**Kick-off: robotic patient positioning couch top for radiotherapy**

Our customer leases linear accelerators to clinics and moves them between sites. It needs a motorised couch top that corrects a patient's position and tilt in all six directions. Its units get many users, daily disinfectant and frequent refitting. We plan 150 a year. This is a premium product: performance and safety come before cost.

**Performance**
- Patient: 200 kg, centred at the nearest treatment point.
- Each axis alone: ±25 mm across and along, ±35 mm vertically, ±2.5° about each axis.
- All six together at the nearest treatment point: 8 mm and 1.5°. State what remains at the farthest.
- Any correction from mid-position within 8 s, to 0.5 mm and 0.2°.
- Sag at the nearest point: at most 2 mm with 135 kg spread over the surface.
- The last 750 mm at the head end free of metal. At most 4 % of a 6 MV beam lost square-on, away from accessory fixings.
- 40 patients a day, 250 days a year, for ten years.

**Fit**
- Lift table: eight M10 threads in two rows 1,086 mm apart, 23 and 69 mm each side of centre, with a 10 mm dowel at the middle of each row.
- Treatment point: on the centre line, 360 mm above the table and 355 to 805 mm ahead of the front row.
- Patient surface: 530 mm wide, at least 1.8 m long, at most 300 mm above the table at mid-position.
- Accessories: 10 mm index holes at 140 mm pitch, 25 x 10 mm side rails, and a head extension on two 16 mm pins 340 mm apart.
- Mass: at most 110 kg.
- Supply: 230 V, with 600 W for drives and electronics.

**Safety and service**
- IEC 60601-1 applies. Losing power must not lower the patient.
- Two independent stop channels, with control at the couch side.
- No beam unless the couch is in position with its drives off.
- The complete unit bolts on and off unopened.

The designer's answer:

## A heavy patient far ahead of the supports

I measure y toward the gantry, with the fixing rows at y = -441 and 645. The treatment point then lies at y = 1000 to 1450. The patient weighs 200 x 9.81 = 1,962 N, mostly beyond the housing.

Rotation about a distant point costs travel. With joints at y = -105, a 3° pitch about y = 1450 moves them 1,555 x sin 3° = 81 mm vertically. I design for ±30 mm across and along, ±40 mm vertically and ±3°, which leaves margin on every axis.

## Six motions in 250 mm of height

A 50 mm board leaves 250 mm of the permitted height.

| Option | At the brief's limits | Result |
|---|---|---|
| Six stacked stages | 42 mm of height each; every stage carries the overhang and adds its own flexibility | Rejected |
| Six upright struts | 2.5° needs ±68 mm; with 108 mm of fixed length, the mid-length is 108 + 136 + 68 = 312 mm | Too tall |
| Six reclining struts | 215 mm in plan, 127 mm of rise | Chosen |

A reclining strut is 250 mm long at mid-position and stands 31° above level. It needs about twice the force of an upright one, since 1 / sin 31° is 1.9.

Four upper joints lie close behind the overhang. The middle struts toe in 24° and the rear ones toe out 12°, which keeps the platform far from poses where it loses stiffness in one direction.

Balancing vertical force, longitudinal force and pitching moment for a patient at y = 1000 gives, per strut:
- middle: 3.1 kN push
- front: 0.9 kN push
- rear: 2.0 kN pull

One strut design must therefore take both push and pull. My estimate for the worst combined correction is 5.4 kN.

## Folding the drive beside the screw

A motor in line behind the lower joint would be 143 mm long and reach 143 x sin 31° = 74 mm down. The joint is only 55 mm above the table. The motor therefore lies beside the screw, joined by two 46-tooth gears of module 1.

| Per strut | Needed | Provided |
|---|---|---|
| Thrust | 5.4 kN | 0.2 N m x 32 x 0.7 x 2π / 4 mm = 7.0 kN |
| Speed | 56 mm from middle to end in 8 s | 4,800 / 32 x 4 / 60 = 10 mm/s |
| Holding | 5.4 kN | 0.4 N m x 32 x 2π / 4 mm = 20 kN |
| Most loaded gimbal bearing | 5.4 x 93.8 / 141.6 = 3.6 kN | about 11 kN static |

The ball screw is 16 x 4 with a preloaded nut and a bronze backup nut, held by two angular-contact bearings. It runs back under load, so each motor has a spring-applied brake. Gear backlash of 0.16 mm on a 144.5 mm pitch circumference moves the rod only 0.16 / 144.5 x 4 = 0.004 mm.

The lower joint is a gimbal ring round the drive housing. Its needle bearings are full-complement, because they stand under load and only rock. The upper joint is a spherical bearing with 25° of tilt each way, of which I allow 22°.

Working travel is 211 to 306 mm. Limit switches open at 208 and 308 mm, and rubber buffers touch 3 mm later.

## A stiff board that the beam hardly sees

Solid laminate 50 mm thick would put 5 x 1.4 = 7 g/cm² in the beam. A foam sandwich has about 0.12 x 1.4 + 0.12 x 1.2 + 0.08 x 1.6 + 4.6 x 0.075 = 0.8 g/cm².

Laid-up carbon skins would suit, but need moulds and curing equipment. I bond bought carbon strips under a laminate top skin and a formed polycarbonate shell. Four strips, each 100 x 0.4 mm, run under each skin. At 165 GPa they give a stretching stiffness (modulus x thickness) of 66 kN/mm, against about 12 for 1.2 mm of laminate. Thicker 1.2 mm strips reinforce the root and end at y = 700, short of the beam.

Solid edge bars carry screws and index holes over the housing and stop at y = 660. Beyond the rails' ends at y = 708, the denser pieces are small index bushes and two blocks with sockets for the head extension. The board is 2,000 mm long and its surface stands 260 mm above the table.

## What 150 sets a year allow

| Pieces | Material | Process and its demand on the shape |
|---|---|---|
| Table adapter | Mild steel S235 | Laser cut, drilled, both faces ground |
| Base and upper frames | Aluminium 6061 | Routed from 20 and 25 mm plate; 10 mm pocket corners |
| Gimbal brackets, clevises | Steel C45 | Milled |
| Gimbal rings | 42CrMo4 | Milled; bearing seats bored from the ends |
| Pins, gears | 16MnCr5 | Turned, gears hobbed; hardened and ground |
| Push rods | Steel C45 | Turned, milled, hardened, ground, chromed |
| Drive housings | Aluminium 7075 | Milled; screw and motor seats bored in one set-up |
| Barrels | Aluminium 6063 | Own extrusion, then bored |
| Bearing and nose caps, inserts, rails, spacers | Aluminium 6061 | Turned, milled or sawn |
| Rod guides and keys | Acetal | Turned or milled |
| Strut buffers | NBR | Cut from sheet |
| Joint bushes | Stainless 303 | Turned |
| Board shell | Polycarbonate | Thermoformed with 3° draft |
| Top skin, edge bars, sockets and blocks, index bushes | Phenolic laminate | Routed or turned |
| Board core | Rigid foam | Routed |
| Covers | ABS V0 | Thermoformed with 3° draft |
| Status window | Acrylic | Milled |
| Tray, shelf, panel, strips, gear lids | Aluminium 5052 | Laser cut, bent where needed |
| Hand control, cable posts | PA12 | Powder printed; no mould |
| Cord hooks | Stainless 304 | Bent wire |
| Circuit boards | FR4 | Etched and assembled |

I buy the gearmotors, screws, bearings, sensors, drives, controller, supply, sockets and bellows.

## Stopping, holding and permitting the beam

Two relay channels each cut motor power and drive torque and drop the brakes. The hand control has a stop button and two enable buttons. A tilt switch opens at 4°. The beam contact closes only with torque off and the controller reporting "in position".

Three rubber buffers on posts catch the upper frame below its lowest rated pose, before it reaches the electronics.

The drives must be set to 3 A each; the model still has 3.6 A. With 2.8 A for brakes, logic and stop channels, the load is then (6 x 3 + 2.8) x 24 = 499 W, which leaves 101 W for the supply's own losses. At 3.6 A each it is (6 x 3.6 + 2.8) x 24 = 586 W, and the supply loses more than the 14 W left. The price is speed: I estimate that 3.6 A gives full speed up to 5 kN, so at 3 A it ends at about 5 x 3 / 3.6 = 4.2 kN.

## Leads that follow six moving struts

Each strut has separate motor, encoder, sensor and limit-switch leads. The front and middle ones loop to posts on the base; the rear ones run low to the tray. One trunk loop and an earth lead serve the upper platform. The electronics tray ends at y = 168, 832 mm behind the nearest treatment point. Mains, data and interlock plug in at the foot end.

## Building it and taking it apart

1. Build the struts, electronics tray and board separately.
2. Bolt the base frame to the adapter, then fit brackets, tray and struts.
3. Set the upper frame on a jig and insert six shoulder screws from the sides.
4. Bolt on the board; close the bellows and covers.

The adapter's two lugs project beyond the bellows, so the closed unit can be bolted on. It takes an angled key, as the covers overhang the screws. Electronics are reached through the bellows. Changing a strut means lifting off the upper platform, which I accept for the low height.

## Check against the brief

| Target | Verdict |
|---|---|
| 200 kg patient | To be tested: 5.4 kN estimated in the worst strut, 7 kN rated |
| Single-axis ranges | The struts reach ±30, ±30, ±40 mm and ±3°, to y = 1450, at 216 to 295 mm of their 211 to 306 mm. Pitch at y = 1450 is missed until the middle motor leads run clear: even 2.5° brings the rib down to 184.5 - 1,209 x sin 2.5° = 132 mm |
| Six axes together, near point | Estimated 10 mm and 2°; to be tested |
| Remaining at the farthest point | To be tested at y = 1450, where I estimate 5 - 50 x sin 1.5° = 3.7 mm and 1.5°; at y = 1400 I estimate 5 mm and 1.5°, and 10 mm and 2° only in some combinations |
| Correction within 8 s | 5.6 s plus ramps, and longer where a strut needs over 5 kN, or 4.2 kN once the drives are set to 3 A; to be tested |
| 0.5 mm and 0.2° | To be tested after calibration |
| Sag of 2 mm | Estimated 1.5 mm; to be tested |
| 750 mm free of metal | Met: 842 mm beyond the rails |
| 4 % beam loss | Estimated 3 %; to be tested |
| Ten-year duty | 100,000 patients x 2 moves x 20 mm / 4 mm = 1 million screw turns; to be tested |
| Table and accessory interfaces | Met in position: rows 1,086 mm, index holes 140 mm and head pins 340 mm apart, rails 25 x 10 mm. The 10 and 16 mm accessory bores are drawn without play, so their tolerances must be set before release; how freely pins and pegs fit is then to be tested |
| Surface 530 mm wide, 1.8 m long, 300 mm high | Met: 530, 2,000 and 260 mm |
| 110 kg | Estimated 85 kg; to be weighed |
| 230 V, 600 W | Missed as drawn: 586 W on the 24 V side leaves 14 W for the supply's own losses. With the drives set to 3 A, 499 W leaves 101 W; mains draw then to be tested |
| No descent without power | Brakes provided; to be tested |
| Two stop channels, couch-side control, beam permit | Provided; to be tested |
| IEC 60601-1 | Missed until the middle motor leads run clear of the frame; the rest to be tested |
| Fitted unopened | Met: the M10 screws stand 28 and 24 mm outside the base frame, and their heads need 8 mm |
| Daily disinfectant, frequent refitting | To be tested |
| Premium cost level | Not costed |

**Weak spots**
- The full ranges don't combine freely, so the controller must check travel, force, joint angle and clearance for every target.
- I estimate 4.6 mm of sag under the full 200 kg. How the controller allows for it within the 0.5 mm has to be worked out before release.
- Index bushes and head-extension blocks absorb more beam than the plain board.
- In the lowest pose the frame presses on the middle motor leads, which yield: their loops stand 139 mm high where its centre rib comes down to 184.5 - 1,209 x sin 3° = 121 mm. Years of rubbing could bare them and cause a short, so before release their loops must be led clear of the frame. I still have to work out a route that stays below the rib, misses the other leads and keeps enough slack for the struts' swing, and then try it through the whole range. The model doesn't yet have this new route.

design.py (build123d, millimetres) builds the pieces and their assembly, and ends with product, the parts list, where each made piece names the folder of its shop programs. Its other words: bodies: what moves as one, the first standing still; joins: how the copies of a body hold; joints: a tree, each at 0 in the pose drawn; loops: pins that close a linkage; couples: gears, screws, belts and cables; cables: drawn only; order: each copy with the way it comes from, and how far; show: about six seconds of the product at work; stands: false if it is held, hung or bolted down; mounted: what a wall, door or bench holds; slings: cloth or cord fast to two bodies; part_of: the larger machine; carries: the load of its use; yearly: how many are made in a year; spec: the ratings, loads, sizes and flows of such a product; drives: what moves each axis; tools: tool points with their payload. Part 1 of 4:

FILE: design.py
"""Six-axis radiotherapy couch top: a sandwich patient board on six ball-screw struts.

x runs across the couch, y toward the gantry and z up from the face that bolts to the lift table.
"""

import math
from functools import cache

from build123d import *


# ---------------------------------------------------------------- standard sizes
PITCH = {3: 0.5, 4: 0.7, 5: 0.8, 6: 1.0, 8: 1.25}
CORE = {3: 2.5, 4: 3.3, 5: 4.2, 6: 5.0, 8: 6.8}
CLEAR = {3: 3.4, 4: 4.5, 5: 5.5, 6: 6.6, 8: 9.0, 10: 11.0}
CAP_HEAD = {3: 5.5, 4: 7.0, 5: 8.5, 6: 10.0, 8: 13.0}
HEX_KEY = {3: 2.5, 4: 3.0, 5: 4.0, 6: 5.0, 8: 6.0}
SINK = 2.24  # countersunk head to ISO 10642, in diameters
LEAD_IN = 0.5
EDGE_BREAK = 0.3
SLIP, TIGHT = 0.02, 0.03  # reamed over size where a dowel slides in, and under size where it is pressed in
OVER = 0.01  # bearing cups and pressed bushes are this much over size
SLOT_PLAY, SLOT_SHIFT = 0.05, 1.5  # the second dowel of a pair stands in a slot
SHEET = 1.9
BEND_R = 2
DRAFT = 3  # of the formed shells, degrees
SLOPE = math.tan(math.radians(DRAFT))
POINT = 118  # of a twist drill, degrees
UP, DOWN, RIGHT, LEFT, AHEAD, BACK = (0, 0, 1), (0, 0, -1), (1, 0, 0), (-1, 0, 0), (0, 1, 0), (0, -1, 0)

# ---------------------------------------------------------------- layout of the struts
LOW_Z = 55  # gimbal centres
RUN, RISE = 215, 127  # from gimbal to eye at home
HIGH_Z = LOW_Z + RISE
# Each right-hand strut has its gimbal at x, y and is turned from straight ahead toward the centre line; the left-hand ones are their mirror images.
# Four eyes lie close behind the overhang, to bear the patient. The middle struts toe in and the rear ones out, which keeps the platform far from singular poses.
FRONT, MIDDLE, REAR = (172, 562, 180), (138, 260, 24), (136, -315, -12)
HOME = math.hypot(RUN, RISE)
SHORTEST, LONGEST = 208, 308  # the limit switches open here
RESERVE, OVERRUN = 2, 3  # from the ends of the travel to the switches, and from there to the buffers
ISOCENTRE = (0, 1000, 360)

# ---------------------------------------------------------------- strut: z from the gimbal along the rod, x toward the motor
MODULE, TEETH, BACKLASH = 1, 46, 0.08
MOTOR_X = MODULE * TEETH
REDUCTION, LEAD = 32, 4
HOUSING_HALF, HOUSING_R = 28, 6
HOUSING_BACK, GEAR_FLOOR, MOTOR_FACE, HOUSING_FRONT = -29, -13, -5, 14
TOWER_X, TOWER_R = 24, 4
GEAR_ROOM_R, WAIST_R = 25, 2
JOURNAL_D, BEARING_D, BEARING_W, SHOULDER_D = 12, 32, 10, 26  # two 7201
CAP_D, CAP_T, SHIM_T = 40, 3, 0.3
PILOT_D, PILOT_DEPTH, SHAFT_HOLE_D = 28, 2.5, 22  # face of a 42 mm planetary gearhead
MOTOR_PCD, MOTOR_BORE_D, MOTOR_BORE_DEPTH = 35, 8, 4.2
MOTOR_BOLTS = [(MOTOR_PCD / 2 * math.cos(math.radians(a)), MOTOR_PCD / 2 * math.sin(math.radians(a))) for a in range(45, 360, 90)]
LID_INSET, LID_WAIST_X, LID_THREAD = 4.5, 27, 7.5
LID_BOLTS = [(x, s * (HOUSING_HALF - LID_INSET)) for x in (LID_INSET - HOUSING_HALF, LID_WAIST_X) for s in (-1, 1)]
TIE, TIE_THREAD, TIE_BORE_D, TIE_SEAT = 17.5, 17, 9, -7.5  # screw channels of the barrel
TIE_BOLTS = [(a * TIE, b * TIE) for a in (-1, 1) for b in (-1, 1)]
GEAR_W, HUB_D, HUB_L = 8, 20, 4
GEAR_Z = -BEARING_W - HUB_L - GEAR_W
KEY_W, KEY_L, KEYWAY_TO, KEY_SEAT = 4, 8, 7.8, 3.5  # DIN 6885
BARREL_HALF, BARREL_SIDE, BARREL_R, BARREL_BORE = 23, 25, 5, 36
SPIGOT_PLAY, SPIGOT_L, CAP_SPIGOT_L = 0.05, 3, 2
SPIGOT_D = BARREL_BORE - SPIGOT_PLAY
GROOVE_W, GROOVE_TO, BREATHER_D, BREATHER_Z = 10.3, 21.7, 2, 24
NOSE_T, NOSE_D, NOSE_L = 5, 40, 12
BUSH_D, BUSH_L, BUSH_PLAY, PRESS = 33, 9, 0.08, 0.08
WIPER_D, WIPER_L, LIP_D, RUBBER_FIT = 36, 4, 30.5, 0.2
BUFFER_T, BUFFER_D, FRONT_BUFFER_BORE, REAR_BUFFER_BORE = 2, 35.4, 30.6, 20
SCREW_D, SCREW_TIP, SCREW_TAIL = 16, 173, -28.5
NUT_D, NUT_L, NUT_THREAD, NUT_PITCH, NUT_NOSE, BACKUP_L = 29, 32, 22, 1.5, 8, 8
ROD_D, COLLAR_D, COLLAR_L = 30, 35, 10
ROD_L = SHORTEST - OVERRUN - NUT_L - BUFFER_T - CAP_SPIGOT_L - HOUSING_FRONT  # from its rear face to the eye's centre
BARREL_END = LONGEST + OVERRUN - ROD_L + COLLAR_L + BUFFER_T + SPIGOT_L
NOSE_END = BARREL_END + NOSE_L
ROD_THREAD_L, ROD_CORE_L, ROD_BORE_D, ROD_BORE_L = 11, 17, 17, 125
ROD_Z = HOME - ROD_L
EYE_W, EYE_FLAT, EYE_BORE, EYE_SHOULDER_D = 9, 21, 22, 20
BALL_D, BALL_W, BALL_NECK, RACE_W = 18.5, 20, 12.5, 7  # high-misalignment spherical plain bearing 10 x 22 x 20, 25 degrees each way
GUIDE_D, GUIDE_L = 35.85, 22  # it grows by 0.07 on the ball nut
GUIDE_PIN_D, GUIDE_PIN_L, GUIDE_PIN_X, GUIDE_PIN_Z = 3, 6, 11.5, -16  # in the ball nut's spanner hole
GUIDE_PIN_HOLE, SET_SCREW_L = 2.95, 6
SLIDER_W, SLIDER_SEAT, SLIDER_T, SLIDER_TAIL = 10, 15.5, 5.8, 9
MAGNET_T, MAGNET_W, MAGNET_L, MAGNET_Z = 4, 5, 6, -4  # poled along its length, which lies along the stroke and the reeds
CORNER_RELIEF_D = 2.6  # lets a round cutter clear the magnet's corners
MAGNET_ENDS = [length - ROD_L + MAGNET_Z for length in (SHORTEST, LONGEST)]
SENSOR_Y, SENSOR_Z, SENSOR_L, SENSOR_W, SENSOR_T, SENSOR_THREAD = 9, sum(MAGNET_ENDS) / 2, 124, 14, 7.5, 6
SENSOR_BOLTS = [(SENSOR_Y, SENSOR_Z + s * (SENSOR_L / 2 - 6)) for s in (-1, 1)]
SWITCH_L, SWITCH_W, SWITCH_SETTING = 20, 10, 3  # set each way in its slot, with the strut held at the limit
SWITCH_REACH = 5  # a reed opens with the magnet this far short of its middle, and stays open up to the buffer
SWITCH_BOLTS = [(-SENSOR_Y, z + s * SWITCH_REACH) for z, s in zip(MAGNET_ENDS, (-1, 1))]

# ---------------------------------------------------------------- gimbal and clevis
PIN_D, NEEDLE_D, NEEDLE_L = 10, 14, 10  # HN 1010: full complement, as the joints stand under load and only rock
PIN_FIT, PIN_HOLE_FIT = -0.005, 0.01  # h5 in H7
CUP_IN_STEEL, CUP_IN_ALUMINIUM = 0.015, 0.025  # seats under size: N6 and R6
NEEDLE_PROUD = 0.8  # each cup centres its thrust washer
NEEDLE_SEAT = NEEDLE_L - NEEDLE_PROUD
PIN_L = 19.5
PIN_HEAD_D, PIN_HEAD_T, PIN_GRIP = 13, 3, 10  # PIN_GRIP: the wall that holds it
PIN_GROOVE_D, PIN_GROOVE_W, PIN_RELIEF_D, PIN_RELIEF_W = 8.6, 4.15, 9.6, 1.1
WASHER_D, WASHER_T, WASHER_GAP = 20, 1, 1.1
RING_END, RING_T, RING_R, RING_SWING = 14, 22, 8, 10  # RING_SWING: room for the housing to swing 25 degrees each way
RING_HALF = HOUSING_HALF + WASHER_GAP
RING_SIDE = RING_HALF + PIN_GRIP
RING_MID = MOTOR_X / 2
RING_INNER = MOTOR_X + 2 * (HOUSING_HALF + RING_SWING)
RING_OUTER = RING_INNER + 2 * RING_END
BRACKET_T, BRACKET_L, BRACKET_FOOT, BRACKET_R, BRACKET_ROOT, BRACKET_BOLT = 16, 64, 10, 11, 5, 23
BRACKET_DOWEL_Y, BRACKET_BORE_D = 8, 14
BRACKET_REACH = RING_OUTER / 2 + WASHER_GAP + BRACKET_T / 2
DOWEL_D, DOWEL_L, DOWEL_HOLE = 6, 16, 9
CLEVIS_W, CLEVIS_L, CLEVIS_R, CLEVIS_TOP, CLEVIS_WING, CLEVIS_ROOF = 80, 40, 5, 20, 9, 16.5
CLEVIS_GAP, CHEEK, CHEEK_EDGE = 23, 7.5, 10  # CHEEK_EDGE: from the pin, downward and along
CHEEK_X = CLEVIS_GAP / 2 + CHEEK
CLEVIS_BOLT_X, CLEVIS_BOLT_Y = 31, 13
CLEVIS_BOLTS = [(a * CLEVIS_BOLT_X, b * CLEVIS_BOLT_Y) for a in (-1, 1) for b in (-1, 1)]
CLEVIS_DOWELS = [(a * CLEVIS_BOLT_X, 0) for a in (-1, 1)]
JOINT_BUSH_D, JOINT_FLANGE_D, JOINT_FLANGE_T, BALL_PLAY = 13, 17, 1.5, 0.05
JOINT_BUSH_L = CHEEK_X - (BALL_W + BALL_PLAY) / 2

# ---------------------------------------------------------------- adapter and base frame
ADAPTER_T = 9
ADAPTER_SIDE = [(88, -456), (88, 155), (55, 188), (55, 335), (90, 370), (210, 370), (210, 260), (238, 260), (238, 595), (210, 595), (210, 498),
                (66, 498), (66, 597), (88, 620), (88, 660)]  # it lies under the brackets that press down, and clear of the gear cases
ADAPTER_WINDOWS = [(-58, 58, -360, 120), (-28, 28, 165, 365), (12, 205, 395, 472), (-205, -12, 395, 472), (-36, 36, 500, 600)]
HOST_YS, HOST_DOWEL_D, HOST_SLOT_W = (-441, 645), 10, 10.3  # on two lugs that stand out beyond the bellows
HOST_BOLTS = [(x, y) for y in HOST_YS for x in (-69, -23, 23, 69)]
HOST_DOWELS = [(0, y) for y in HOST_YS]
BASE_BOLTS = [(s * x, y) for x, y in ((73, -398), (73, -240), (73, 140), (222, 382), (222, 485), (51, 608)) for s in (-1, 1)]
BASE_DOWELS = [(73, -195), (73, 485)]
BIG_DOWEL_D, BIG_DOWEL_L = 8, 20
BASE_PLAN, BASE_R, BASE_T, BASE_FLOOR = (-262, 262, -413, 621), 20, 20, 4
BASE_TOP = ADAPTER_T + BASE_T
BRACKET_H = LOW_Z - BASE_TOP
POCKET_R = 10
BASE_POCKETS = [(127, 245, -235, -105), (127, 245, -95, -9), (127, 245, 1, 165), (5, 75, -180, -105), (5, 113, -95, 126), (30, 200, 345, 470)]
BAY_W, BAY_END, BAY_Z = 120, -201, 17  # the power supply lies in it, with its face at the foot end
WELL_L = 100  # room for a gimbal and its gear case; the lift table, 9 below, lets air in but no finger
BOLT_BORE_D, BOLT_BORE_DEPTH = 14, 8.5
SKIRT_THREAD = 10
REAR_LANDINGS, FRONT_LANDINGS = [(s * 95, -120) for s in (1, -1)], [(0, 545)]  # rubber buffers that catch the upper frame just below its lowest pose
REAR_LANDING_L, FRONT_LANDING_L, LANDING_D, LANDING_T, LANDING_STUD = 50, 80, 25, 20, 12
POSTS = [(s * x, y) for x, y in ((10, 400), (26, 176)) for s in (1, -1)]  # cable posts of the front and middle struts
POST_W, POST_T, POST_FOOT, POST_BOLT, POST_PLAY, POST_MOUTH = 14, 8, 4, 12, 0.2, 0.8
LEADS = {"motor": (6, 89), "encoder": (4, 80), "sensor": (3, 73), "limit": (3, 66)}  # diameter, and height in the post
STRIP_W, STRIP_Z = 14, 19
STRIP_SIDE_L, STRIP_END_L = 990, 480
STRIP_SIDE_BOLTS, STRIP_END_BOLTS, FOOT_BOLTS = (-486, -162, 162, 486), (-232, 0, 232), (-210, -87, 87, 210)
FOOT_TAB, FOOT_PANEL_TOP, FOOT_PANEL_T, FOOT_RIM = (-102, 88), 66, 2.66, 4  # FOOT_RIM: how far it overlaps the supply's face
FOOT_JACKS, FOOT_JACK_Z = {"data": (-60, 16), "interlock": (-88, 12), "back-off": (70, 16)}, 50  # x and thread

# ---------------------------------------------------------------- upper frame
FRAME_PLAN, FRAME_R, FRAME_Z, FRAME_T, FRAME_DECK = (-250, 250, -410, 615), 8, 184.5, 25, 4
FRAME_TOP = FRAME_Z + FRAME_T
# The frame is solid round the rear clevises and across ahead of the middle ones, to carry the struts' force out to the board's screws.
FRAME_POCKETS = [(x0, x1, y0, y1) for x0, x1 in ((5, 105), (115, 213)) for y0, y1 in ((-40, 65), (75, 175), (185, 310))]
FRAME_POCKETS += [(5, 213, -393, -175), (190, 235, -393, -298), (190, 235, -272, -190), (5, 60, -165, -50), (125, 213, 455, 520), (5, 213, 565, 598)]
SEAT_W, SEAT_L, SEAT_SHIFT = 86, 120, 36  # pockets for the clevises and the noses of their struts
RELIEF_W, RELIEF_L, RELIEF_DEPTH, RELIEF_RUN_OUT = 250, 26, 7, 14  # from each eye out to the frame's side, for its shoulder screw and a straight driver
SWING_ROOMS, SWING_DEPTH = [(100, 220, -200, -140)], 10  # the rear struts' barrels swing into these, at the mouths of their seats
BOARD_BOLT_X = 228
BOARD_BOLTS = [(s * BOARD_BOLT_X, -285 + 220 * k) for s in (-1, 1) for k in range(5)]
BOARD_DOWELS = [(BOARD_BOLT_X, -175), (BOARD_BOLT_X, 485)]
COLLAR_Z = 199
SIDE_COVER_BOLTS, END_COVER_BOLTS = (-470, -157, 157, 470), (-190, 0, 190)
TRUNK_X, TRUNK_Z, TRUNK_HOLE, TRUNK_BORE, TRUNK_DEPTH = -165, 197, 12, 9.5, 20
SLOT_BORE_DEPTH, INSERT_DOWEL_HOLE = 14, 12

# ---------------------------------------------------------------- patient board and rails
BOARD_PLAN, BOARD_R, BOARD_T = (-265, 265, -450, 1550), 20, 50
STAND = 0.5  # the board stands on its inserts, so that the screws don't crush its skin
BOARD_Z = FRAME_TOP + STAND
BOARD_TOP = BOARD_Z + BOARD_T
SKIN = 1.2
LIP, RAMP_L, BOARD_EDGE_R = 8, 105, 6  # the underside rises to a thin lip at the foot end
RAMP = math.atan2(BOARD_T - LIP, RAMP_L)
INDEX_X, INDEX_FIRST, INDEX_PITCH, INDEX_COUNT, INDEX_D, INDEX_DEPTH = 252, -378, 140, 14, 10, 10
INDEX_YS = [INDEX_FIRST + INDEX_PITCH * k for k in range(INDEX_COUNT)]
PANEL, PANEL_R = (-232, -202, -398, -248), 4
PANEL_LEAD, PANEL_HOLE = (-207, -258), 8
BAR_X, BAR_W, BAR_INSET, BAR_END, BAR_R, CORE_INSET = 241, 20, 22, 660, 5, 9  # the bars end with the housing, out of the beam
BAR_FACE = BAR_X + BAR_W
INDEX_BUSH_D, INDEX_BUSH_L = 15, 12  # for the index holes of the overhang
INSERT_D, INSERT_FOOT, INSERT_THREAD, GLUE_LINE = 36, 16, 18, 0.2
INSERT_FLAT = BAR_X - BOARD_BOLT_X  # bonded to the edge bar, which takes the load into the board
STRAP_W, STRAP_T, STRAP_FROM, STRAP_L, STRAPS = 100, 0.4, -330, 1870, 4
ROOT_STRAP_T, ROOT_STRAP_L = 1.2, 1030  # a thicker ply for the root, which ends short of the beam
SOCKET_BLOCK_W, SOCKET_BLOCK_L, CORE_CORNER = 40, 50, 16
SOCKET_X, SOCKET_D, SOCKET_L, SOCKET_BORE, SOCKET_DEPTH = 170, 25, 55, 16, 48  # for the ball-lock pins of a head extension
CATCH_D, CATCH_W, CATCH_DEPTH = 20, 6, 36  # their balls spread into this groove
RAIL_T, RAIL_H, RAIL_R, RAIL_END_R = 10, 25, 2, 4  # medical accessory rail 25 x 10
RAIL_FROM, RAIL_L, RAIL_Z, RAIL_GAP = -452, 1160, 237.5, 22
RAIL_X = BAR_FACE + RAIL_GAP
RAIL_YS = [-340 + 325 * k for k in range(4)]
RAIL_SPACER_D, RAIL_PILOT_D, RAIL_PILOT_L = 20, 12, 2
RAIL_FLANGE_D, RAIL_FLANGE_T = 24, 3  # of the rail's inserts, behind the edge bars
SHELL_HOLE, SHELL_DRILLED = 17, 5
CORD_HOOK_YS, CORD_HOOK_WIRE, CORD_HOOK_PLAY, CORD_HOOK_R = (-400, -360), 3, 0.5, 5
CORD_HOOK_LEGS = (14, 24, 6)  # inside the rail, outside it, and the tip

# ---------------------------------------------------------------- covers
COVER_PLAN, COVER_R, COVER_WALL, COVER_EDGE_R, COVER_Z = (-287, 287, -472, 652), 45, 3, 6, 164
HUMP_X, HUMP_FOOT, HUMP_TOP, HUMP_R, HUMP_SIDE_R = 218, 201, 243, 30, 50
LEDGE = 20  # fall of the ledges, degrees
FOOT_SEAM, FRONT_SEAM, SEAM = -414, 604, 1
COVER_HOLE = 5.5  # leaves the plastic room to grow round its M4 screws
UPSTAND_TOP = 208
CLOTH = 1
PLEATS, PLEAT_PLAN, PLEAT_R, PLEAT_FOOT, PLEAT_TOP = 7, (-281, 281, -437, 635), 36, 68, 168
WINDOW_X, WINDOW_Z, WINDOW_W, WINDOW_H, WINDOW_R = -101, 192, 124, 28, 4
WINDOW_LAP, WINDOW_T, WINDOW_RECESS, WINDOW_BEVEL = 5, 8, 5, 3
LAMP_X, LAMP_Z, LAMP_D = -50, 198, 5
SHELF_W, SHELF_T, SHELF_R, SHELF_Z, SHELF_FRONT, SHELF_TOP = 410, 2.66, 3, 180, -458, 209
SHELF_BACK = FRAME_PLAN[2] - CLOTH
PLUGS, JACK_D, JACK_PLAY, JACK_NUT_ROOM = [(56, -448), (170, -448)], 12, 0.2, 7
BLOCK_X, BLOCK_W, BLOCK_TAIL, BLOCK_H, BLOCK_BOLT_Y = 194, 20, 8, 16, -451

# ---------------------------------------------------------------- electronics
TRAY_PLAN, TRAY_LIP = (-215, 215, -90, 168), 16
TRAY_TOP = BASE_TOP + SHEET
TRAY_BOLTS = [(s * 120, y) for s in (-1, 1) for y in (-80, 158)]
SUPPLY_SIZE, SUPPLY_FLANGE, SUPPLY_FLANGE_T = (90, 200, 42), 12, 2
SUPPLY_AT = (0, BASE_PLAN[2] - CLOTH + SUPPLY_SIZE[1] / 2)  # the foot panel bears on its face
SUPPLY_BOLTS = [(a * (SUPPLY_SIZE[0] + SUPPLY_FLANGE) / 2, b * 70) for a in (-1, 1) for b in (-1, 1)]
DRIVE_AT, DRIVE_SIZE = [(s * 168, y) for y in (38, 122, -46) for s in (1, -1)], (80, 70, 22)
DRIVE_BOLTS = [(-30, 0), (30, 0)]
CONTROLLER_AT, CONTROLLER_SIZE = (80, -25), (56, 110, 22)
CONTROLLER_BOLTS = [(0, -40), (0, 40)]
SHUNT_AT, SHUNT_SIZE = (0, 116), (140, 60, 22)
SHUNT_BOLTS = [(-60, 0), (60, 0)]
PCB_T, PCB_HOLE, PCB_R, TERMINAL_HOLE, STANDOFF_D, STANDOFF_L = 1.6, 3.2, 3, 4.3, 4.2, 8
SAFETY_AT, SAFETY_SIZE = (-35, -5), (150, 160)
SAFETY_BOLTS = [*[(x, y) for x in (-70, 70) for y in (-75, -6, 75)], (0, -75), (0, 33), (0, 75)]
SAFETY_PLUGS = {"plus": (-62, 5), "minus": (-62, -17), "trunk": (-39, 53), "controller": (56, 6), "interlock": (-62, 53), "back-off": (-54, 70), "shunt": (0, -63),
                **{f"drive {n}": (side * (16 + 20 * k), -67) for side, drives in ((1, (3, 1, 5)), (-1, (4, 2, 6))) for k, n in enumerate(drives)},
                **{f"limit {n}": spot for n, spot in enumerate(((46, 72), (12, 72), (59, 72), (-20, 72), (68, -52), (-68, -52)), 1)}}
STATUS_AT, STATUS_SIZE = (-70, -435), (120, 34)
STATUS_BOLTS = [(a * 55, b * 11) for a in (-1, 1) for b in (-1, 1)]
STATUS_PLUGS = {"panel": (-44, 0), "trunk": (-28, 0), "lamp": (-2, 0), "tilt": (14, 0), "hand": (29, 0), "spare": (44, 0)}
TILT_AT, TILT_SIZE, TILT_BOLTS = (113, -433), (50, 28, 16), [(-19, 0), (19, 0)]
EARTH_AT = (100, 159)  # stud on the tray
BASE_BONDS, FRAME_BOND = [(0, -185), (150, 180)], (150, 180)
TRUNK_D, CLIP_T, CLIP_W, CLIP_REACH = 5, 1, 10, 9
TRUNK_POST, TRUNK_POST_L, FRAME_CLIP = (-83, 85), 60, (-154, -50)

# ---------------------------------------------------------------- hand control: x out of its keypad, z up, from the top of its back
HAND_Y, HAND_LEAN, HAND_OFF = -270, 8, 2
HAND_L = 120
HAND_W, HAND_T, HAND_R, HAND_EDGE_R, HAND_WALL, HAND_LID = 60, 25, 8, 4, 2.5, 3
HAND_PILOT_RIM, HAND_PILOT_H = 1.5, 1.5
HAND_BOARD_X, HAND_BOARD_Z, HAND_BOARD_SIZE = 5.5, -HAND_L / 2, (52, 104)
HAND_BOARD_BOLTS = [(a * 21, b * 46) for a in (-1, 1) for b in (-1, 1)]
HAND_BOLTS = [(y, HAND_BOARD_Z + z) for y, z in HAND_BOARD_BOLTS]
HAND_PLUGS = {"cord": (-13, -12), "keypad": (0, -15), "stop": (0, 14), "enable A": (-6, -46), "enable B": (6, -46)}
HAND_BOSS_D, HAND_PILOT, HAND_PILOT_L = 8, 2.3, 10
HOOK_W, HOOK_T, HOOK_LEG, HOOK_FLARE, HOOK_PLAY = 24, 3.5, 8, 20, 0.3  # its short, flared leg rides off the rail if the control is snagged
KEYPAD_W, KEYPAD_L, KEYPAD_Z, KEYPAD_T = 46, 76, -75, 0.8
STOP_Z, STOP_D, ENABLE_Z, ENABLE_D, ENABLE_L = -22, 16, -92, 10, 14
CORD_Z, CORD_D, CORD_HOLE, CORD_FLANGE = -36, 4, 8, 13
COIL_AT, COIL_R, COIL_PITCH, COIL_TURNS = (308, -345, 208), 12, 7, 18


# ================================================================ shared features
def middle(plan):
    return (plan[0] + plan[1]) / 2, (plan[2] + plan[3]) / 2


def mirrored(plans):
    return [p for x0, x1, y0, y1 in plans for p in ((x0, x1, y0, y1), (-x1, -x0, y0, y1))]


def shifted(spots, by):
    return [(x + by[0], y + by[1]) for x, y in spots]


def at_z(spots, z):
    return [(x, y, z) for x, y in spots]


def plan_sketch(plans, radius, z=0, grow=0):
    """Rounded rectangles (x0, x1, y0, y1) on a level plane."""
    with BuildSketch(Plane.XY.offset(z)) as sketch:
        for plan in plans:
            with Locations(middle(plan)):
                RectangleRounded(plan[1] - plan[0] + 2 * grow, plan[3] - plan[2] + 2 * grow, radius + grow)
    return sketch.sketch


def holes(spots, normal, d, depth, lead=0, pointed=False):
    """Holes sunk against the normal of a face, with a 90 degree lead-in or countersink, and the drill's point."""
    top = (Align.CENTER, Align.CENTER, Align.MAX)
    with Locations(*[Plane(p, z_dir=normal) for p in spots]):
        Cylinder(d / 2, depth, align=top, mode=Mode.SUBTRACT)
        if lead:
            Cone(d / 2, d / 2 + lead, lead, align=top, mode=Mode.SUBTRACT)
        if pointed:
            with Locations((0, 0, -depth)):
                Cone(0, d / 2, d / 2 / math.tan(math.radians(POINT / 2)), align=top, mode=Mode.SUBTRACT)


def core_depth(m, depth):
    return depth + 3 * PITCH[m]


def tapped(spots, normal, m, depth):
    """Blind threads, drilled three pitches deeper."""
    holes(spots, normal, m, depth)
    holes(spots, normal, CORE[m], core_depth(m, depth))


def sunk(spots, normal, m, depth):
    holes(spots, normal, CLEAR[m], depth, (SINK * m - CLEAR[m]) / 2)


def slot_sketch(spot, d, z=0, turn=90):
    """Slot for the second dowel of a pair, along the line between the two."""
    with BuildSketch(Plane.XY.offset(z)) as sketch:
        with Locations(spot):
            SlotCenterToCenter(2 * SLOT_SHIFT, d + SLOT_PLAY, rotation=turn)
    return sketch.sketch


def turned(points, edge=0):
    """Revolves a half section of (diameter, z) corners; its square outer corners are broken by edge."""
    corners = [Vector(d / 2, z) for d, z in points]
    way = sum(a.cross(b).Z for a, b in zip(corners, corners[1:] + corners[:1]))
    outline = []
    for before, here, after in zip(corners[-1:] + corners[:-1], corners, corners[1:] + corners[:1]):
        a, b = (here - before).normalized(), (after - here).normalized()
        if edge and here.X > 0 and a.cross(b).Z * math.copysign(1, way) > 0.99:
            outline += [here - a * edge, here + b * edge]
        else:
            outline.append(here)
    with BuildSketch(Plane.XZ) as section:
        Polygon(*(outline if way > 0 else outline[::-1]), align=None)
    revolve(section.sketch, Axis.Z)


def sleeve(outside, bore, length, edge=0, z=0):
    with BuildPart() as part:
        turned([(bore, z), (outside, z), (outside, z + length), (bore, z + length)], edge)
    return part.part


def block(x0, x1, y0, y1, z0, z1, mode=Mode.ADD):
    with Locations((x0, y0, z0)):
        Box(x1 - x0, y1 - y0, z1 - z0, align=Align.MIN, mode=mode)


# ================================================================ where the struts stand
ENDS = [-1, 1, 1, -1, -1, 1]  # which way along its own y each strut's gimbal lies from its eye; its motor lies along its own x
STANDS = [(side * x, y, side * heading) for x, y, heading in (FRONT, MIDDLE, REAR) for side in (1, -1)]
GIMBALS = [Pos(x, y, LOW_Z) * Rot(0, 0, heading + 90 * (1 + end)) for (x, y, heading), end in zip(STANDS, ENDS)]
EYES = [gimbal * Pos(0, -end * RUN, RISE) for gimbal, end in zip(GIMBALS, ENDS)]
SCREW_SEATS = [eye * Rot(0, 0, turn) for eye, turn in zip(EYES, (180, 180, 180, 180, 0, 0))]  # x points outward, to the shoulder screw's head
STRUTS = [Plane(g.position, x_dir=Plane(g).x_dir, z_dir=e.position - g.position) for g, e in zip(GIMBALS, EYES)]
BRACKETS = [Pos(RING_MID, 0, -BRACKET_H) * Rot(0, 0, turn) * Pos(-BRACKET_REACH, 0, 0) for turn in (180, 0)]


def plan_spots(frames, spots):
    """Where points of the given frames lie in plan."""
    return [tuple((frame * Pos(*spot)).position)[:2] for frame in frames for spot in spots]


BRACKET_FRAMES = [g * b for g in GIMBALS for b in BRACKETS]
BRACKET_SCREWS = plan_spots(BRACKET_FRAMES, [(0, -BRACKET_BOLT), (0, BRACKET_BOLT)])
BRACKET_DOWELS = plan_spots(BRACKET_FRAMES, [(0, -BRACKET_DOWEL_Y), (0, BRACKET_DOWEL_Y)])
CLEVIS_SCREWS, CLEVIS_PINS = plan_spots(EYES, CLEVIS_BOLTS), plan_spots(EYES, CLEVIS_DOWELS)
SIDE_COVER_Y = (FOOT_SEAM + FRONT_SEAM) / 2


def rim_spots(plan, z, side_mid, sides, head, foot):
    """Screw places round the edge of a frame, by the way that they face."""
    return {RIGHT: [(plan[1], side_mid + y, z) for y in sides], LEFT: [(plan[0], side_mid + y, z) for y in sides],
            AHEAD: [(x, plan[3], z) for x in head], BACK: [(x, plan[2], z) for x in foot]}


BASE_RIM = rim_spots(BASE_PLAN, STRIP_Z, middle(BASE_PLAN)[1], STRIP_SIDE_BOLTS, STRIP_END_BOLTS, FOOT_BOLTS)
FRAME_RIM = rim_spots(FRAME_PLAN, COLLAR_Z, SIDE_COVER_Y, SIDE_COVER_BOLTS, END_COVER_BOLTS, END_COVER_BOLTS)


def turned_pockets(frames, w, length, z):
    with BuildSketch(Plane.XY.offset(z)) as sketch:
        with Locations(*[Pos(0, 0, -f.position.Z) * f for f in frames]):
            RectangleRounded(w, length, POCKET_R)
    return sketch.sketch


# ================================================================ base
def adapter_outline():
    with BuildSketch() as sketch:
        Polygon(*ADAPTER_SIDE, *[(-x, y) for x, y in ADAPTER_SIDE[::-1]], align=None)
        fillet(sketch.vertices(), POCKET_R)
        add(plan_sketch(ADAPTER_WINDOWS, POCKET_R), mode=Mode.SUBTRACT)
        with Locations(HOST_DOWELS[1]):
            SlotCenterToCenter(2 * SLOT_SHIFT, HOST_SLOT_W, rotation=90, mode=Mode.SUBTRACT)
    return sketch.sketch


def make_table_adapter():
    """The finished couch is set on the lift table's two dowels and bolted through the lugs; the camera's calibration takes up what is left."""
    with BuildPart() as part:
        extrude(adapter_outline(), ADAPTER_T)
        holes(at_z(HOST_BOLTS, ADAPTER_T), UP, CLEAR[10], ADAPTER_T)  # M10 screws of the lift table
        holes(at_z(HOST_DOWELS[:1], 0), DOWN, HOST_DOWEL_D + SLIP, ADAPTER_T, LEAD_IN)
        holes(at_z(BASE_DOWELS, ADAPTER_T), UP, BIG_DOWEL_D - TIGHT, ADAPTER_T, LEAD_IN)
        holes(at_z(BASE_BOLTS, ADAPTER_T), UP, 8, ADAPTER_T)
    return part.part


def well_sketch():
    return turned_pockets([g * Pos(RING_MID, 0) for g in GIMBALS], RING_OUTER + 2 * WASHER_GAP, WELL_L, BASE_TOP)


def bay_sketch():
    """It runs out at the foot end."""
    return plan_sketch([(-BAY_W / 2, BAY_W / 2, BASE_PLAN[2] - 1.5 * POCKET_R, BAY_END)], POCKET_R, BASE_TOP)


DECK_THREADS = [*TRAY_BOLTS, *shifted(POSTS, (0, POST_BOLT)), *BASE_BONDS]
BAY_THREADS = shifted(SUPPLY_BOLTS, SUPPLY_AT)


def make_base_frame():
    with BuildPart() as part:
        extrude(plan_sketch([BASE_PLAN], BASE_R, ADAPTER_T), BASE_T)
        extrude(plan_sketch(mirrored(BASE_POCKETS), POCKET_R, BASE_TOP), BASE_FLOOR - BASE_T, mode=Mode.SUBTRACT)
        extrude(bay_sketch(), BAY_Z - BASE_TOP, mode=Mode.SUBTRACT)
        extrude(well_sketch(), -BASE_T, mode=Mode.SUBTRACT)
        holes(at_z(BASE_BOLTS, BASE_TOP), UP, CLEAR[8], BASE_T)
        holes(at_z(BASE_BOLTS + BASE_DOWELS[1:], BASE_TOP), UP, BOLT_BORE_D, BOLT_BORE_DEPTH)
        holes(at_z(BASE_DOWELS[:1], BASE_TOP), UP, BIG_DOWEL_D + SLIP, BASE_T, LEAD_IN)
        extrude(slot_sketch(BASE_DOWELS[1], BIG_DOWEL_D, BASE_TOP), -BASE_T, mode=Mode.SUBTRACT)
        holes(at_z(BRACKET_SCREWS + REAR_LANDINGS + FRONT_LANDINGS, BASE_TOP), UP, 8, BASE_T)
        holes(at_z(BRACKET_DOWELS, BASE_TOP), UP, DOWEL_D - TIGHT, DOWEL_HOLE, LEAD_IN, pointed=True)
        holes(at_z(BAY_THREADS, BAY_Z), UP, 4, BAY_Z - ADAPTER_T)
        tapped(at_z(DECK_THREADS, BASE_TOP), UP, 4, SKIRT_THREAD)
        for normal, spots in BASE_RIM.items():
            tapped(spots, normal, 4, SKIRT_THREAD)
    return part.part


def make_cable_post():
    """Holds the base end of a strut's four cable loops, which are pushed in from the side."""
    with BuildPart() as part:
        block(-POST_W / 2, POST_W / 2, 0, POST_BOLT + POST_W / 2, 0, POST_FOOT)
        block(-POST_W / 2, POST_W / 2, -POST_T / 2, POST_T / 2, 0, LEADS["motor"][1] - BASE_TOP + POST_W / 2)
        fillet(part.edges().filter_by(Axis.Y).group_by(Axis.Z)[-1], POST_FOOT)
        holes([(0, POST_BOLT, POST_FOOT)], UP, CLEAR[4], POST_FOOT)
        for d, z in LEADS.values():
            holes([(0, POST_T / 2, z - BASE_TOP)], AHEAD, d + POST_PLAY, POST_T, LEAD_IN)
            block(0, POST_W, -POST_T, POST_T, z - BASE_TOP - POST_MOUTH * d / 2, z - BASE_TOP + POST_MOUTH * d / 2, Mode.SUBTRACT)
    return part.part


def clamp_strip(length, bolts):
    with BuildPart() as part:
        with BuildSketch():
            RectangleRounded(length, STRIP_W, BEND_R)
            with Locations(*[(x, 0) for x in bolts]):
                Circle(CLEAR[4] / 2, mode=Mode.SUBTRACT)
        extrude(amount=SHEET)
    return part.part


def make_side_strip():
    return clamp_strip(STRIP_SIDE_L, STRIP_SIDE_BOLTS)


def make_end_strip():
    return clamp_strip(STRIP_END_L, STRIP_END_BOLTS)


FOOT_FACE = Plane.XZ.offset(CLOTH - BASE_PLAN[2])


def foot_openings(rim, play):
    """For the supply's face, the two sockets and the key switch, in the foot panel and the bellows behind it."""
    with BuildSketch(FOOT_FACE) as sketch:
        with Locations((SUPPLY_AT[0], BAY_Z + SUPPLY_SIZE[2] / 2)):
            RectangleRounded(SUPPLY_SIZE[0] - 2 * rim, SUPPLY_SIZE[2] - 2 * rim, BEND_R)
        for x, d in FOOT_JACKS.values():
            with Locations((x, FOOT_JACK_Z)):
                Circle((d + play) / 2)
    return sketch.sketch


def make_foot_panel():
    """Clamps the bellows to the base's foot end. Mains plug, switch, fuses, data, interlock and back-off key are reached here from outside"""
    with BuildPart() as part:
        with BuildSketch(FOOT_FACE) as outline:
            with Locations((0, STRIP_Z)):
                Rectangle(STRIP_END_L, STRIP_W)
            with Locations((FOOT_TAB[0], STRIP_Z)):
                Rectangle(FOOT_TAB[1] - FOOT_TAB[0], FOOT_PANEL_TOP - STRIP_Z, align=Align.MIN)
            fillet(outline.vertices(), FOOT_RIM)
            with Locations(*[(x, STRIP_Z) for x in FOOT_BOLTS]):
                Circle(CLEAR[4] / 2, mode=Mode.SUBTRACT)
        extrude(amount=FOOT_PANEL_T)
        extrude(foot_openings(FOOT_RIM, JACK_PLAY), FOOT_PANEL_T, mode=Mode.SUBTRACT)
    return part.part


# ================================================================ gimbal
PIN_SEAT_X = BRACKET_T / 2 - PIN_GRIP  # where a pin's head stops in its bracket
PIN_GROOVE = (-(PIN_GRIP - PIN_GROOVE_W) / 2, -(PIN_GRIP + PIN_GROOVE_W) / 2)  # its flanks, from under the head


def make_gimbal_bracket():
    """Its +x face looks at the ring."""
    half = BRACKET_L / 2
    with BuildPart() as part:
        with BuildSketch(Plane.YZ) as side:
            Rectangle(BRACKET_L, BRACKET_FOOT, align=(Align.CENTER, Align.MIN))
            Rectangle(2 * BRACKET_R, BRACKET_H, align=(Align.CENTER, Align.MIN))
            with Locations((0, BRACKET_H)):
                Circle(BRACKET_R)
            step = side.vertices().filter_by_position(Axis.Y, BRACKET_FOOT - 0.1, BRACKET_FOOT + 0.1)
            fillet([v for v in step if abs(v.X) < half - 1], BRACKET_ROOT)
        extrude(amount=BRACKET_T / 2, both=True)
        chamfer(part.faces().sort_by(Axis.X)[-1].edges(), LEAD_IN)
        holes([(-BRACKET_T / 2, 0, BRACKET_H)], LEFT, BRACKET_BORE_D, BRACKET_T - PIN_GRIP)
        holes([(PIN_SEAT_X, 0, BRACKET_H)], LEFT, PIN_D + PIN_HOLE_FIT, PIN_GRIP, LEAD_IN)
        holes([(PIN_SEAT_X + PIN_GRIP / 2, 0, BRACKET_H + BRACKET_R)], UP, 4, BRACKET_R)
        holes([(0, s * BRACKET_BOLT, 0) for s in (-1, 1)], DOWN, CLEAR[8], BRACKET_FOOT)
        holes([(0, -BRACKET_DOWEL_Y, 0)], DOWN, DOWEL_D + SLIP, DOWEL_HOLE, LEAD_IN, pointed=True)
        extrude(slot_sketch((0, BRACKET_DOWEL_Y), DOWEL_D), DOWEL_HOLE, mode=Mode.SUBTRACT)
    return part.part


# Faces on the two axes of a gimbal, each with its normal
RING_ENDS = [((RING_MID + RING_OUTER / 2, 0, 0), RIGHT), ((RING_MID - RING_OUTER / 2, 0, 0), LEFT)]
RING_SIDES, HOUSING_SIDES = ([((0, y, 0), AHEAD), ((0, -y, 0), BACK)] for y in (RING_SIDE, HOUSING_HALF))
RING_LOCKS = [(0, s * (RING_SIDE - PIN_GRIP / 2)) for s in (1, -1)]


def ring_outline():
    with BuildSketch() as sketch:
        with Locations((RING_MID, 0)):
            RectangleRounded(RING_OUTER, 2 * RING_SIDE, RING_R + PIN_GRIP)
            RectangleRounded(RING_INNER, 2 * RING_HALF, RING_R, mode=Mode.SUBTRACT)
    return sketch.sketch


def make_gimbal_ring():
    """Its ends have the needle cups for the brackets' pins, and its sides hold the pins for the housing."""
    with BuildPart() as part:
        extrude(ring_outline(), RING_T / 2, both=True)
        chamfer(part.edges().group_by(Axis.Z)[0] + part.edges().group_by(Axis.Z)[-1], LEAD_IN)
        for spot, normal in RING_ENDS:
            holes([spot], normal, NEEDLE_D - CUP_IN_STEEL, NEEDLE_SEAT, LEAD_IN)
        for spot, normal in RING_SIDES:
            holes([spot], normal, PIN_D + PIN_HOLE_FIT, PIN_GRIP, LEAD_IN)
        holes(at_z(RING_LOCKS, -RING_T / 2), DOWN, 4, RING_T / 2)
    return part.part


def make_gimbal_pin():
    """Slides in until its head stops it; a set screw in its groove keeps it from turning or backing out."""
    d, (near, far) = PIN_D + PIN_FIT, PIN_GROOVE
    with BuildPart() as part:
        turned([(0, -PIN_L), (d - 2 * LEAD_IN, -PIN_L), (d, LEAD_IN - PIN_L), (d, far), (PIN_GROOVE_D, far), (PIN_GROOVE_D, near), (d, near),
                (d, -PIN_RELIEF_W), (PIN_RELIEF_D, -PIN_RELIEF_W), (PIN_RELIEF_D, 0), (PIN_HEAD_D, 0), (PIN_HEAD_D, PIN_HEAD_T - LEAD_IN),
                (PIN_HEAD_D - 2 * LEAD_IN, PIN_HEAD_T), (0, PIN_HEAD_T)])
    return part.part


# ================================================================ strut
HOUSING_PLAN = (-HOUSING_HALF, MOTOR_X + HOUSING_HALF, -HOUSING_HALF, HOUSING_HALF)
BARREL_PLAN = (-BARREL_SIDE, BARREL_HALF, -BARREL_HALF, BARREL_HALF)


def housing_outline(z=0):
    """Round at the motor's end, which dips toward the lift table when the strut swings."""
    with BuildSketch(Plane.XY.offset(z)) as sketch:
        with Locations((-HOUSING_HALF, 0)):
            Rectangle(HOUSING_HALF + MOTOR_X, 2 * HOUSING_HALF, align=(Align.MIN, Align.CENTER))
        fillet(sketch.vertices().group_by(Axis.X)[0], HOUSING_R)
        with Locations((MOTOR_X, 0)):
            Circle(HOUSING_HALF)
    return sketch.sketch


def gear_room():
    with BuildSketch(Plane.XY.offset(HOUSING_BACK)) as sketch:
        with Locations((0, 0), (MOTOR_X, 0)):
            Circle(GEAR_ROOM_R)
        fillet(sketch.vertices().filter_by_position(Axis.X, MOTOR_X / 2 - 1, MOTOR_X / 2 + 1), WAIST_R)
    return sketch.sketch


def make_drive_housing():
    """Carries the screw's bearings, the gearmotor and two needle cups of the gimbal; the gear room opens to the rear."""
    with BuildPart() as part:
        extrude(housing_outline(HOUSING_BACK), MOTOR_FACE - HOUSING_BACK)
        with BuildSketch(Plane.XY.offset(MOTOR_FACE)) as tower:
            with Locations((-HOUSING_HALF, 0)):
                Rectangle(HOUSING_HALF + TOWER_X, 2 * HOUSING_HALF, align=(Align.MIN, Align.CENTER))
            fillet(tower.vertices().group_by(Axis.X)[0], HOUSING_R)
            fillet(tower.vertices().group_by(Axis.X)[-1], TOWER_R)
        extrude(amount=HOUSING_FRONT - MOTOR_FACE)
        extrude(gear_room(), GEAR_FLOOR - HOUSING_BACK, mode=Mode.SUBTRACT)
        holes([(0, 0, HOUSING_FRONT)], UP, CAP_D, CAP_T, LEAD_IN)
        holes([(0, 0, HOUSING_FRONT - CAP_T)], UP, BEARING_D, HOUSING_FRONT - CAP_T + BEARING_W, LEAD_IN)
        holes([(0, 0, HOUSING_FRONT)], UP, SHOULDER_D, HOUSING_FRONT - GEAR_FLOOR)
        holes([(MOTOR_X, 0, MOTOR_FACE)], UP, PILOT_D, PILOT_DEPTH, EDGE_BREAK)
        holes([(MOTOR_X, 0, MOTOR_FACE)], UP, SHAFT_HOLE_D, MOTOR_FACE - GEAR_FLOOR)
        bolts = at_z(shifted(MOTOR_BOLTS, (MOTOR_X, 0)), GEAR_FLOOR)
        holes(bolts, DOWN, CLEAR[4], MOTOR_FACE - GEAR_FLOOR)
        holes(bolts, DOWN, MOTOR_BORE_D, MOTOR_BORE_DEPTH)
        holes(at_z(TIE_BOLTS, HOUSING_BACK), DOWN, CLEAR[5], HOUSING_FRONT - HOUSING_BACK)
        holes(at_z(TIE_BOLTS, HOUSING_BACK), DOWN, TIE_BORE_D, TIE_SEAT - HOUSING_BACK)
        tapped(at_z(LID_BOLTS, HOUSING_BACK), DOWN, 3, LID_THREAD)
        for spot, normal in HOUSING_SIDES:
            holes([spot], normal, NEEDLE_D - CUP_IN_ALUMINIUM, NEEDLE_SEAT, LEAD_IN)
    return part.part


def make_gear_lid():
    with BuildPart() as part:
        extrude(housing_outline(), SHEET)
        holes(at_z(LID_BOLTS, SHEET), UP, CLEAR[3], SHEET)
    return part.part


def make_bearing_cap():
    """Clamps the outer rings through a shim, and centres the barrel on the housing."""
    nose, flange, tip = BEARING_W + SHIM_T, HOUSING_FRONT - CAP_T + 0.2, HOUSING_FRONT + CAP_SPIGOT_L
    with BuildPart() as part:
        turned([(SHOULDER_D, nose), (BEARING_D - 1, nose), (BEARING_D - 1, flange), (CAP_D - SPIGOT_PLAY, flange), (CAP_D - SPIGOT_PLAY, HOUSING_FRONT),
                (SPIGOT_D, HOUSING_FRONT), (SPIGOT_D, tip), (SHOULDER_D, tip)], EDGE_BREAK)
    return part.part


def barrel_section(bore=BARREL_BORE):
    with BuildSketch() as sketch:
        add(plan_sketch([BARREL_PLAN], BARREL_R))
        with BuildSketch(mode=Mode.SUBTRACT):
            Circle(bore / 2)
            RectangleRounded(GROOVE_TO, GROOVE_W, LEAD_IN, align=(Align.MAX, Align.CENTER))
        with Locations(*TIE_BOLTS):
            Circle(CORE[5] / 2, mode=Mode.SUBTRACT)
    return sketch.sketch


def make_barrel():
    with BuildPart() as part:
        extrude(Pos(0, 0, HOUSING_FRONT) * barrel_section(), BARREL_END - HOUSING_FRONT)
        for z, normal in ((BARREL_END, UP), (HOUSING_FRONT, DOWN)):
            holes([(0, 0, z)], normal, BARREL_BORE, 1, LEAD_IN)
            holes(at_z(TIE_BOLTS, z), normal, 5, TIE_THREAD)
        tapped([(-BARREL_SIDE, y, z) for y, z in SENSOR_BOLTS + SWITCH_BOLTS], LEFT, 3, SENSOR_THREAD)
        holes([(-BARREL_SIDE, 0, BREATHER_Z)], LEFT, BREATHER_D, BARREL_SIDE)  # lets out the air that the rod displaces
    return part.part


def make_nose_cap():
    rear = BARREL_END - SPIGOT_L
    with BuildPart() as part:
        extrude(plan_sketch([BARREL_PLAN], BARREL_R, BARREL_END), NOSE_T)
        turned([(0, rear), (SPIGOT_D, rear), (SPIGOT_D, BARREL_END + 1), (NOSE_D, BARREL_END + 1), (NOSE_D, NOSE_END), (0, NOSE_END)], EDGE_BREAK)
        holes([(0, 0, rear)], DOWN, BUSH_D, BUSH_L, EDGE_BREAK)
        holes([(0, 0, NOSE_END)], UP, WIPER_D, WIPER_L, EDGE_BREAK)
        holes([(0, 0, NOSE_END)], UP, LIP_D, NOSE_END - rear)
        holes(at_z(TIE_BOLTS, BARREL_END + NOSE_T), UP, CLEAR[5], NOSE_T)
    return part.part


def make_guide_bush():
    """Its bore closes by the press fit when it goes in."""
    return sleeve(BUSH_D + PRESS, ROD_D + BUSH_PLAY + PRESS, BUSH_L, EDGE_BREAK)


def guide_ring_blank():
    return sleeve(GUIDE_D, NUT_D - PRESS, GUIDE_L, LEAD_IN)

def make_guide_ring():
    """Pressed on the ball nut, and pinned."""
    with BuildPart() as part:
        add(guide_ring_blank())
        holes([(GUIDE_D / 2, 0, NUT_L + GUIDE_PIN_Z)], RIGHT, GUIDE_PIN_HOLE, GUIDE_D / 2)
    return part.part


def make_front_buffer():
    return sleeve(BUFFER_D, FRONT_BUFFER_BORE, BUFFER_T)


def make_rear_buffer():
    return sleeve(BUFFER_D, REAR_BUFFER_BORE, BUFFER_T)


def rod_blank():
    """The push rod as turned, with a ball end."""
    with BuildPart() as part:
        turned([(0, 0), (COLLAR_D, 0), (COLLAR_D, COLLAR_L), (0, COLLAR_L)], EDGE_BREAK)
        with BuildSketch(Plane.XZ):
            with BuildLine():
                Polyline((ROD_D / 2, ROD_L), (ROD_D / 2, COLLAR_L), (0, COLLAR_L), (0, ROD_L + ROD_D / 2))
                CenterArc((0, ROD_L), ROD_D / 2, 0, 90)
            make_face()
        revolve(axis=Axis.Z)
        holes([(0, 0, 0)], DOWN, NUT_THREAD, ROD_THREAD_L, LEAD_IN)
        holes([(0, 0, 0)], DOWN, NUT_THREAD - NUT_PITCH, ROD_CORE_L)
        holes([(0, 0, 0)], DOWN, ROD_BORE_D, ROD_BORE_L)
    return part.part


def make_push_rod():
    with BuildPart() as part:
        add(rod_blank())
        for x0, x1 in ((EYE_W / 2, ROD_D), (-ROD_D, -EYE_W / 2)):
            block(x0, x1, -ROD_D, ROD_D, ROD_L - EYE_FLAT, ROD_L + ROD_D, Mode.SUBTRACT)
        holes([(-EYE_W / 2, 0, ROD_L)], LEFT, EYE_BORE - TIGHT, (EYE_W + RACE_W) / 2, LEAD_IN)
        holes([(-EYE_W / 2, 0, ROD_L)], LEFT, EYE_SHOULDER_D, EYE_W)  # the race is pressed against this shoulder
        block(-COLLAR_D, -SLIDER_SEAT, -SLIDER_W / 2, SLIDER_W / 2, 0, COLLAR_L, Mode.SUBTRACT)
        holes([(-SLIDER_SEAT, 0, COLLAR_L / 2)], LEFT, 3, SLIDER_SEAT / 2)
        holes([(COLLAR_D / 2, 0, COLLAR_L / 2)], RIGHT, 4, COLLAR_D / 2)  # a set screw locks the ball nut's thread
    return part.part


KEY_FACE = -SLIDER_SEAT - SLIDER_T


def magnet_pocket():
    w, length, into = MAGNET_W - PRESS, MAGNET_L - PRESS, CORNER_RELIEF_D / 3
    with BuildSketch(Plane.YZ.offset(KEY_FACE)) as sketch:
        with Locations((0, MAGNET_Z)):
            Rectangle(w, length)
            with GridLocations(w - 2 * into, length - 2 * into, 2, 2):
                Circle(CORNER_RELIEF_D / 2)
    return sketch.sketch


def make_rod_key():
    """Runs in the barrel's groove, and carries the magnet that the sensors read."""
    with BuildPart() as part:
        with BuildSketch(Plane.YZ.offset(KEY_FACE)):
            with Locations((0, (COLLAR_L - SLIDER_TAIL) / 2)):
                RectangleRounded(SLIDER_W - 0.04, COLLAR_L + SLIDER_TAIL, 1)
        extrude(amount=SLIDER_T)
        sunk([(KEY_FACE, 0, COLLAR_L / 2)], LEFT, 3, SLIDER_T)
        extrude(magnet_pocket(), MAGNET_T, mode=Mode.SUBTRACT)
    return part.part


def gear_outline():
    """Involute teeth at 20 degrees, the first on +x."""
    pitch, pressure = MODULE * TEETH / 2, math.radians(20)
    base, tip, root = pitch * math.cos(pressure), pitch + MODULE, pitch - 1.25 * MODULE
    involute = lambda a: math.tan(a) - a
    half = lambda r: (math.pi * MODULE / 2 - BACKLASH) / (2 * pitch) + involute(pressure) - involute(math.acos(base / r))
    spot = lambda r, a: (r * math.cos(a), r * math.sin(a))
    step = 2 * math.pi / TEETH
    with BuildSketch() as sketch:
        with BuildLine():
            for a in (k * step for k in range(TEETH)):
                for side in (-1, 1):
                    ThreePointArc(*[spot(r, a + side * half(r)) for r in (root, pitch, tip)])
                Line(spot(tip, a - half(tip)), spot(tip, a + half(tip)))
                Line(spot(root, a + half(root)), spot(root, a + step - half(root)))
        make_face()
    return sketch.sketch


def make_transfer_gear():
    with BuildPart() as part:
        extrude(gear_outline(), GEAR_W)
        turned([(0, GEAR_W - 1), (HUB_D, GEAR_W - 1), (HUB_D, GEAR_W + HUB_L), (0, GEAR_W + HUB_L)], EDGE_BREAK)
        holes([(0, 0, 0)], DOWN, JOURNAL_D, GEAR_W, EDGE_BREAK)
        holes([(0, 0, GEAR_W + HUB_L)], UP, JOURNAL_D, GEAR_W, EDGE_BREAK)
        block(0, KEYWAY_TO, -KEY_W / 2, KEY_W / 2, 0, GEAR_W + HUB_L, Mode.SUBTRACT)
    return part.part


# ================================================================ platform
def make_clevis():
    """Two cheeks under a plate."""
    with BuildPart() as part:
        with BuildSketch(Plane.XY.offset(CLEVIS_WING)):
            RectangleRounded(CLEVIS_W, CLEVIS_L, CLEVIS_R)
        extrude(amount=CLEVIS_TOP - CLEVIS_WING)
        block(-CHEEK_X, CHEEK_X, -CHEEK_EDGE, CHEEK_EDGE, -CHEEK_EDGE, CLEVIS_WING)
        block(-CLEVIS_GAP / 2, CLEVIS_GAP / 2, -CLEVIS_L, CLEVIS_L, -CHEEK_EDGE, CLEVIS_ROOF, Mode.SUBTRACT)
        for normal in (LEFT, RIGHT):
            holes([(normal[0] * CHEEK_X, 0, 0)], normal, JOINT_BUSH_D - TIGHT, CHEEK, LEAD_IN)
        holes(at_z(CLEVIS_BOLTS, CLEVIS_TOP), UP, 6, CLEVIS_TOP - CLEVIS_WING)
        holes(at_z(CLEVIS_DOWELS[:1], CLEVIS_TOP), UP, DOWEL_D + SLIP, CLEVIS_TOP - CLEVIS_WING, LEAD_IN)
        extrude(slot_sketch(CLEVIS_DOWELS[1], DOWEL_D, CLEVIS_TOP, 0), CLEVIS_WING - CLEVIS_TOP, mode=Mode.SUBTRACT)
    return part.part


def make_joint_bush():
    """Pressed into a cheek up to its flange; its chamfered nose leads the eye's ball in."""
    d, bore = JOINT_BUSH_D + OVER, PIN_D + SLIP
    with BuildPart() as part:
        turned([(bore, -JOINT_BUSH_L), (d - 2 * LEAD_IN, -JOINT_BUSH_L), (d, 2 * LEAD_IN - JOINT_BUSH_L), (d, 0), (JOINT_FLANGE_D, 0),
                (JOINT_FLANGE_D, JOINT_FLANGE_T), (bore, JOINT_FLANGE_T)], EDGE_BREAK)
    return part.part


SEAT_Z = HIGH_Z + CLEVIS_TOP


def seat_sketch():
    return turned_pockets([eye * Pos(0, end * SEAT_SHIFT) for eye, end in zip(EYES, ENDS)], SEAT_W, SEAT_L, FRAME_Z)


def relief_sketch():
    return (turned_pockets([seat * Pos(RELIEF_W / 2, 0) for seat in SCREW_SEATS], RELIEF_W, RELIEF_L, FRAME_Z)
            & plan_sketch([FRAME_PLAN], FRAME_R, FRAME_Z, RELIEF_RUN_OUT))
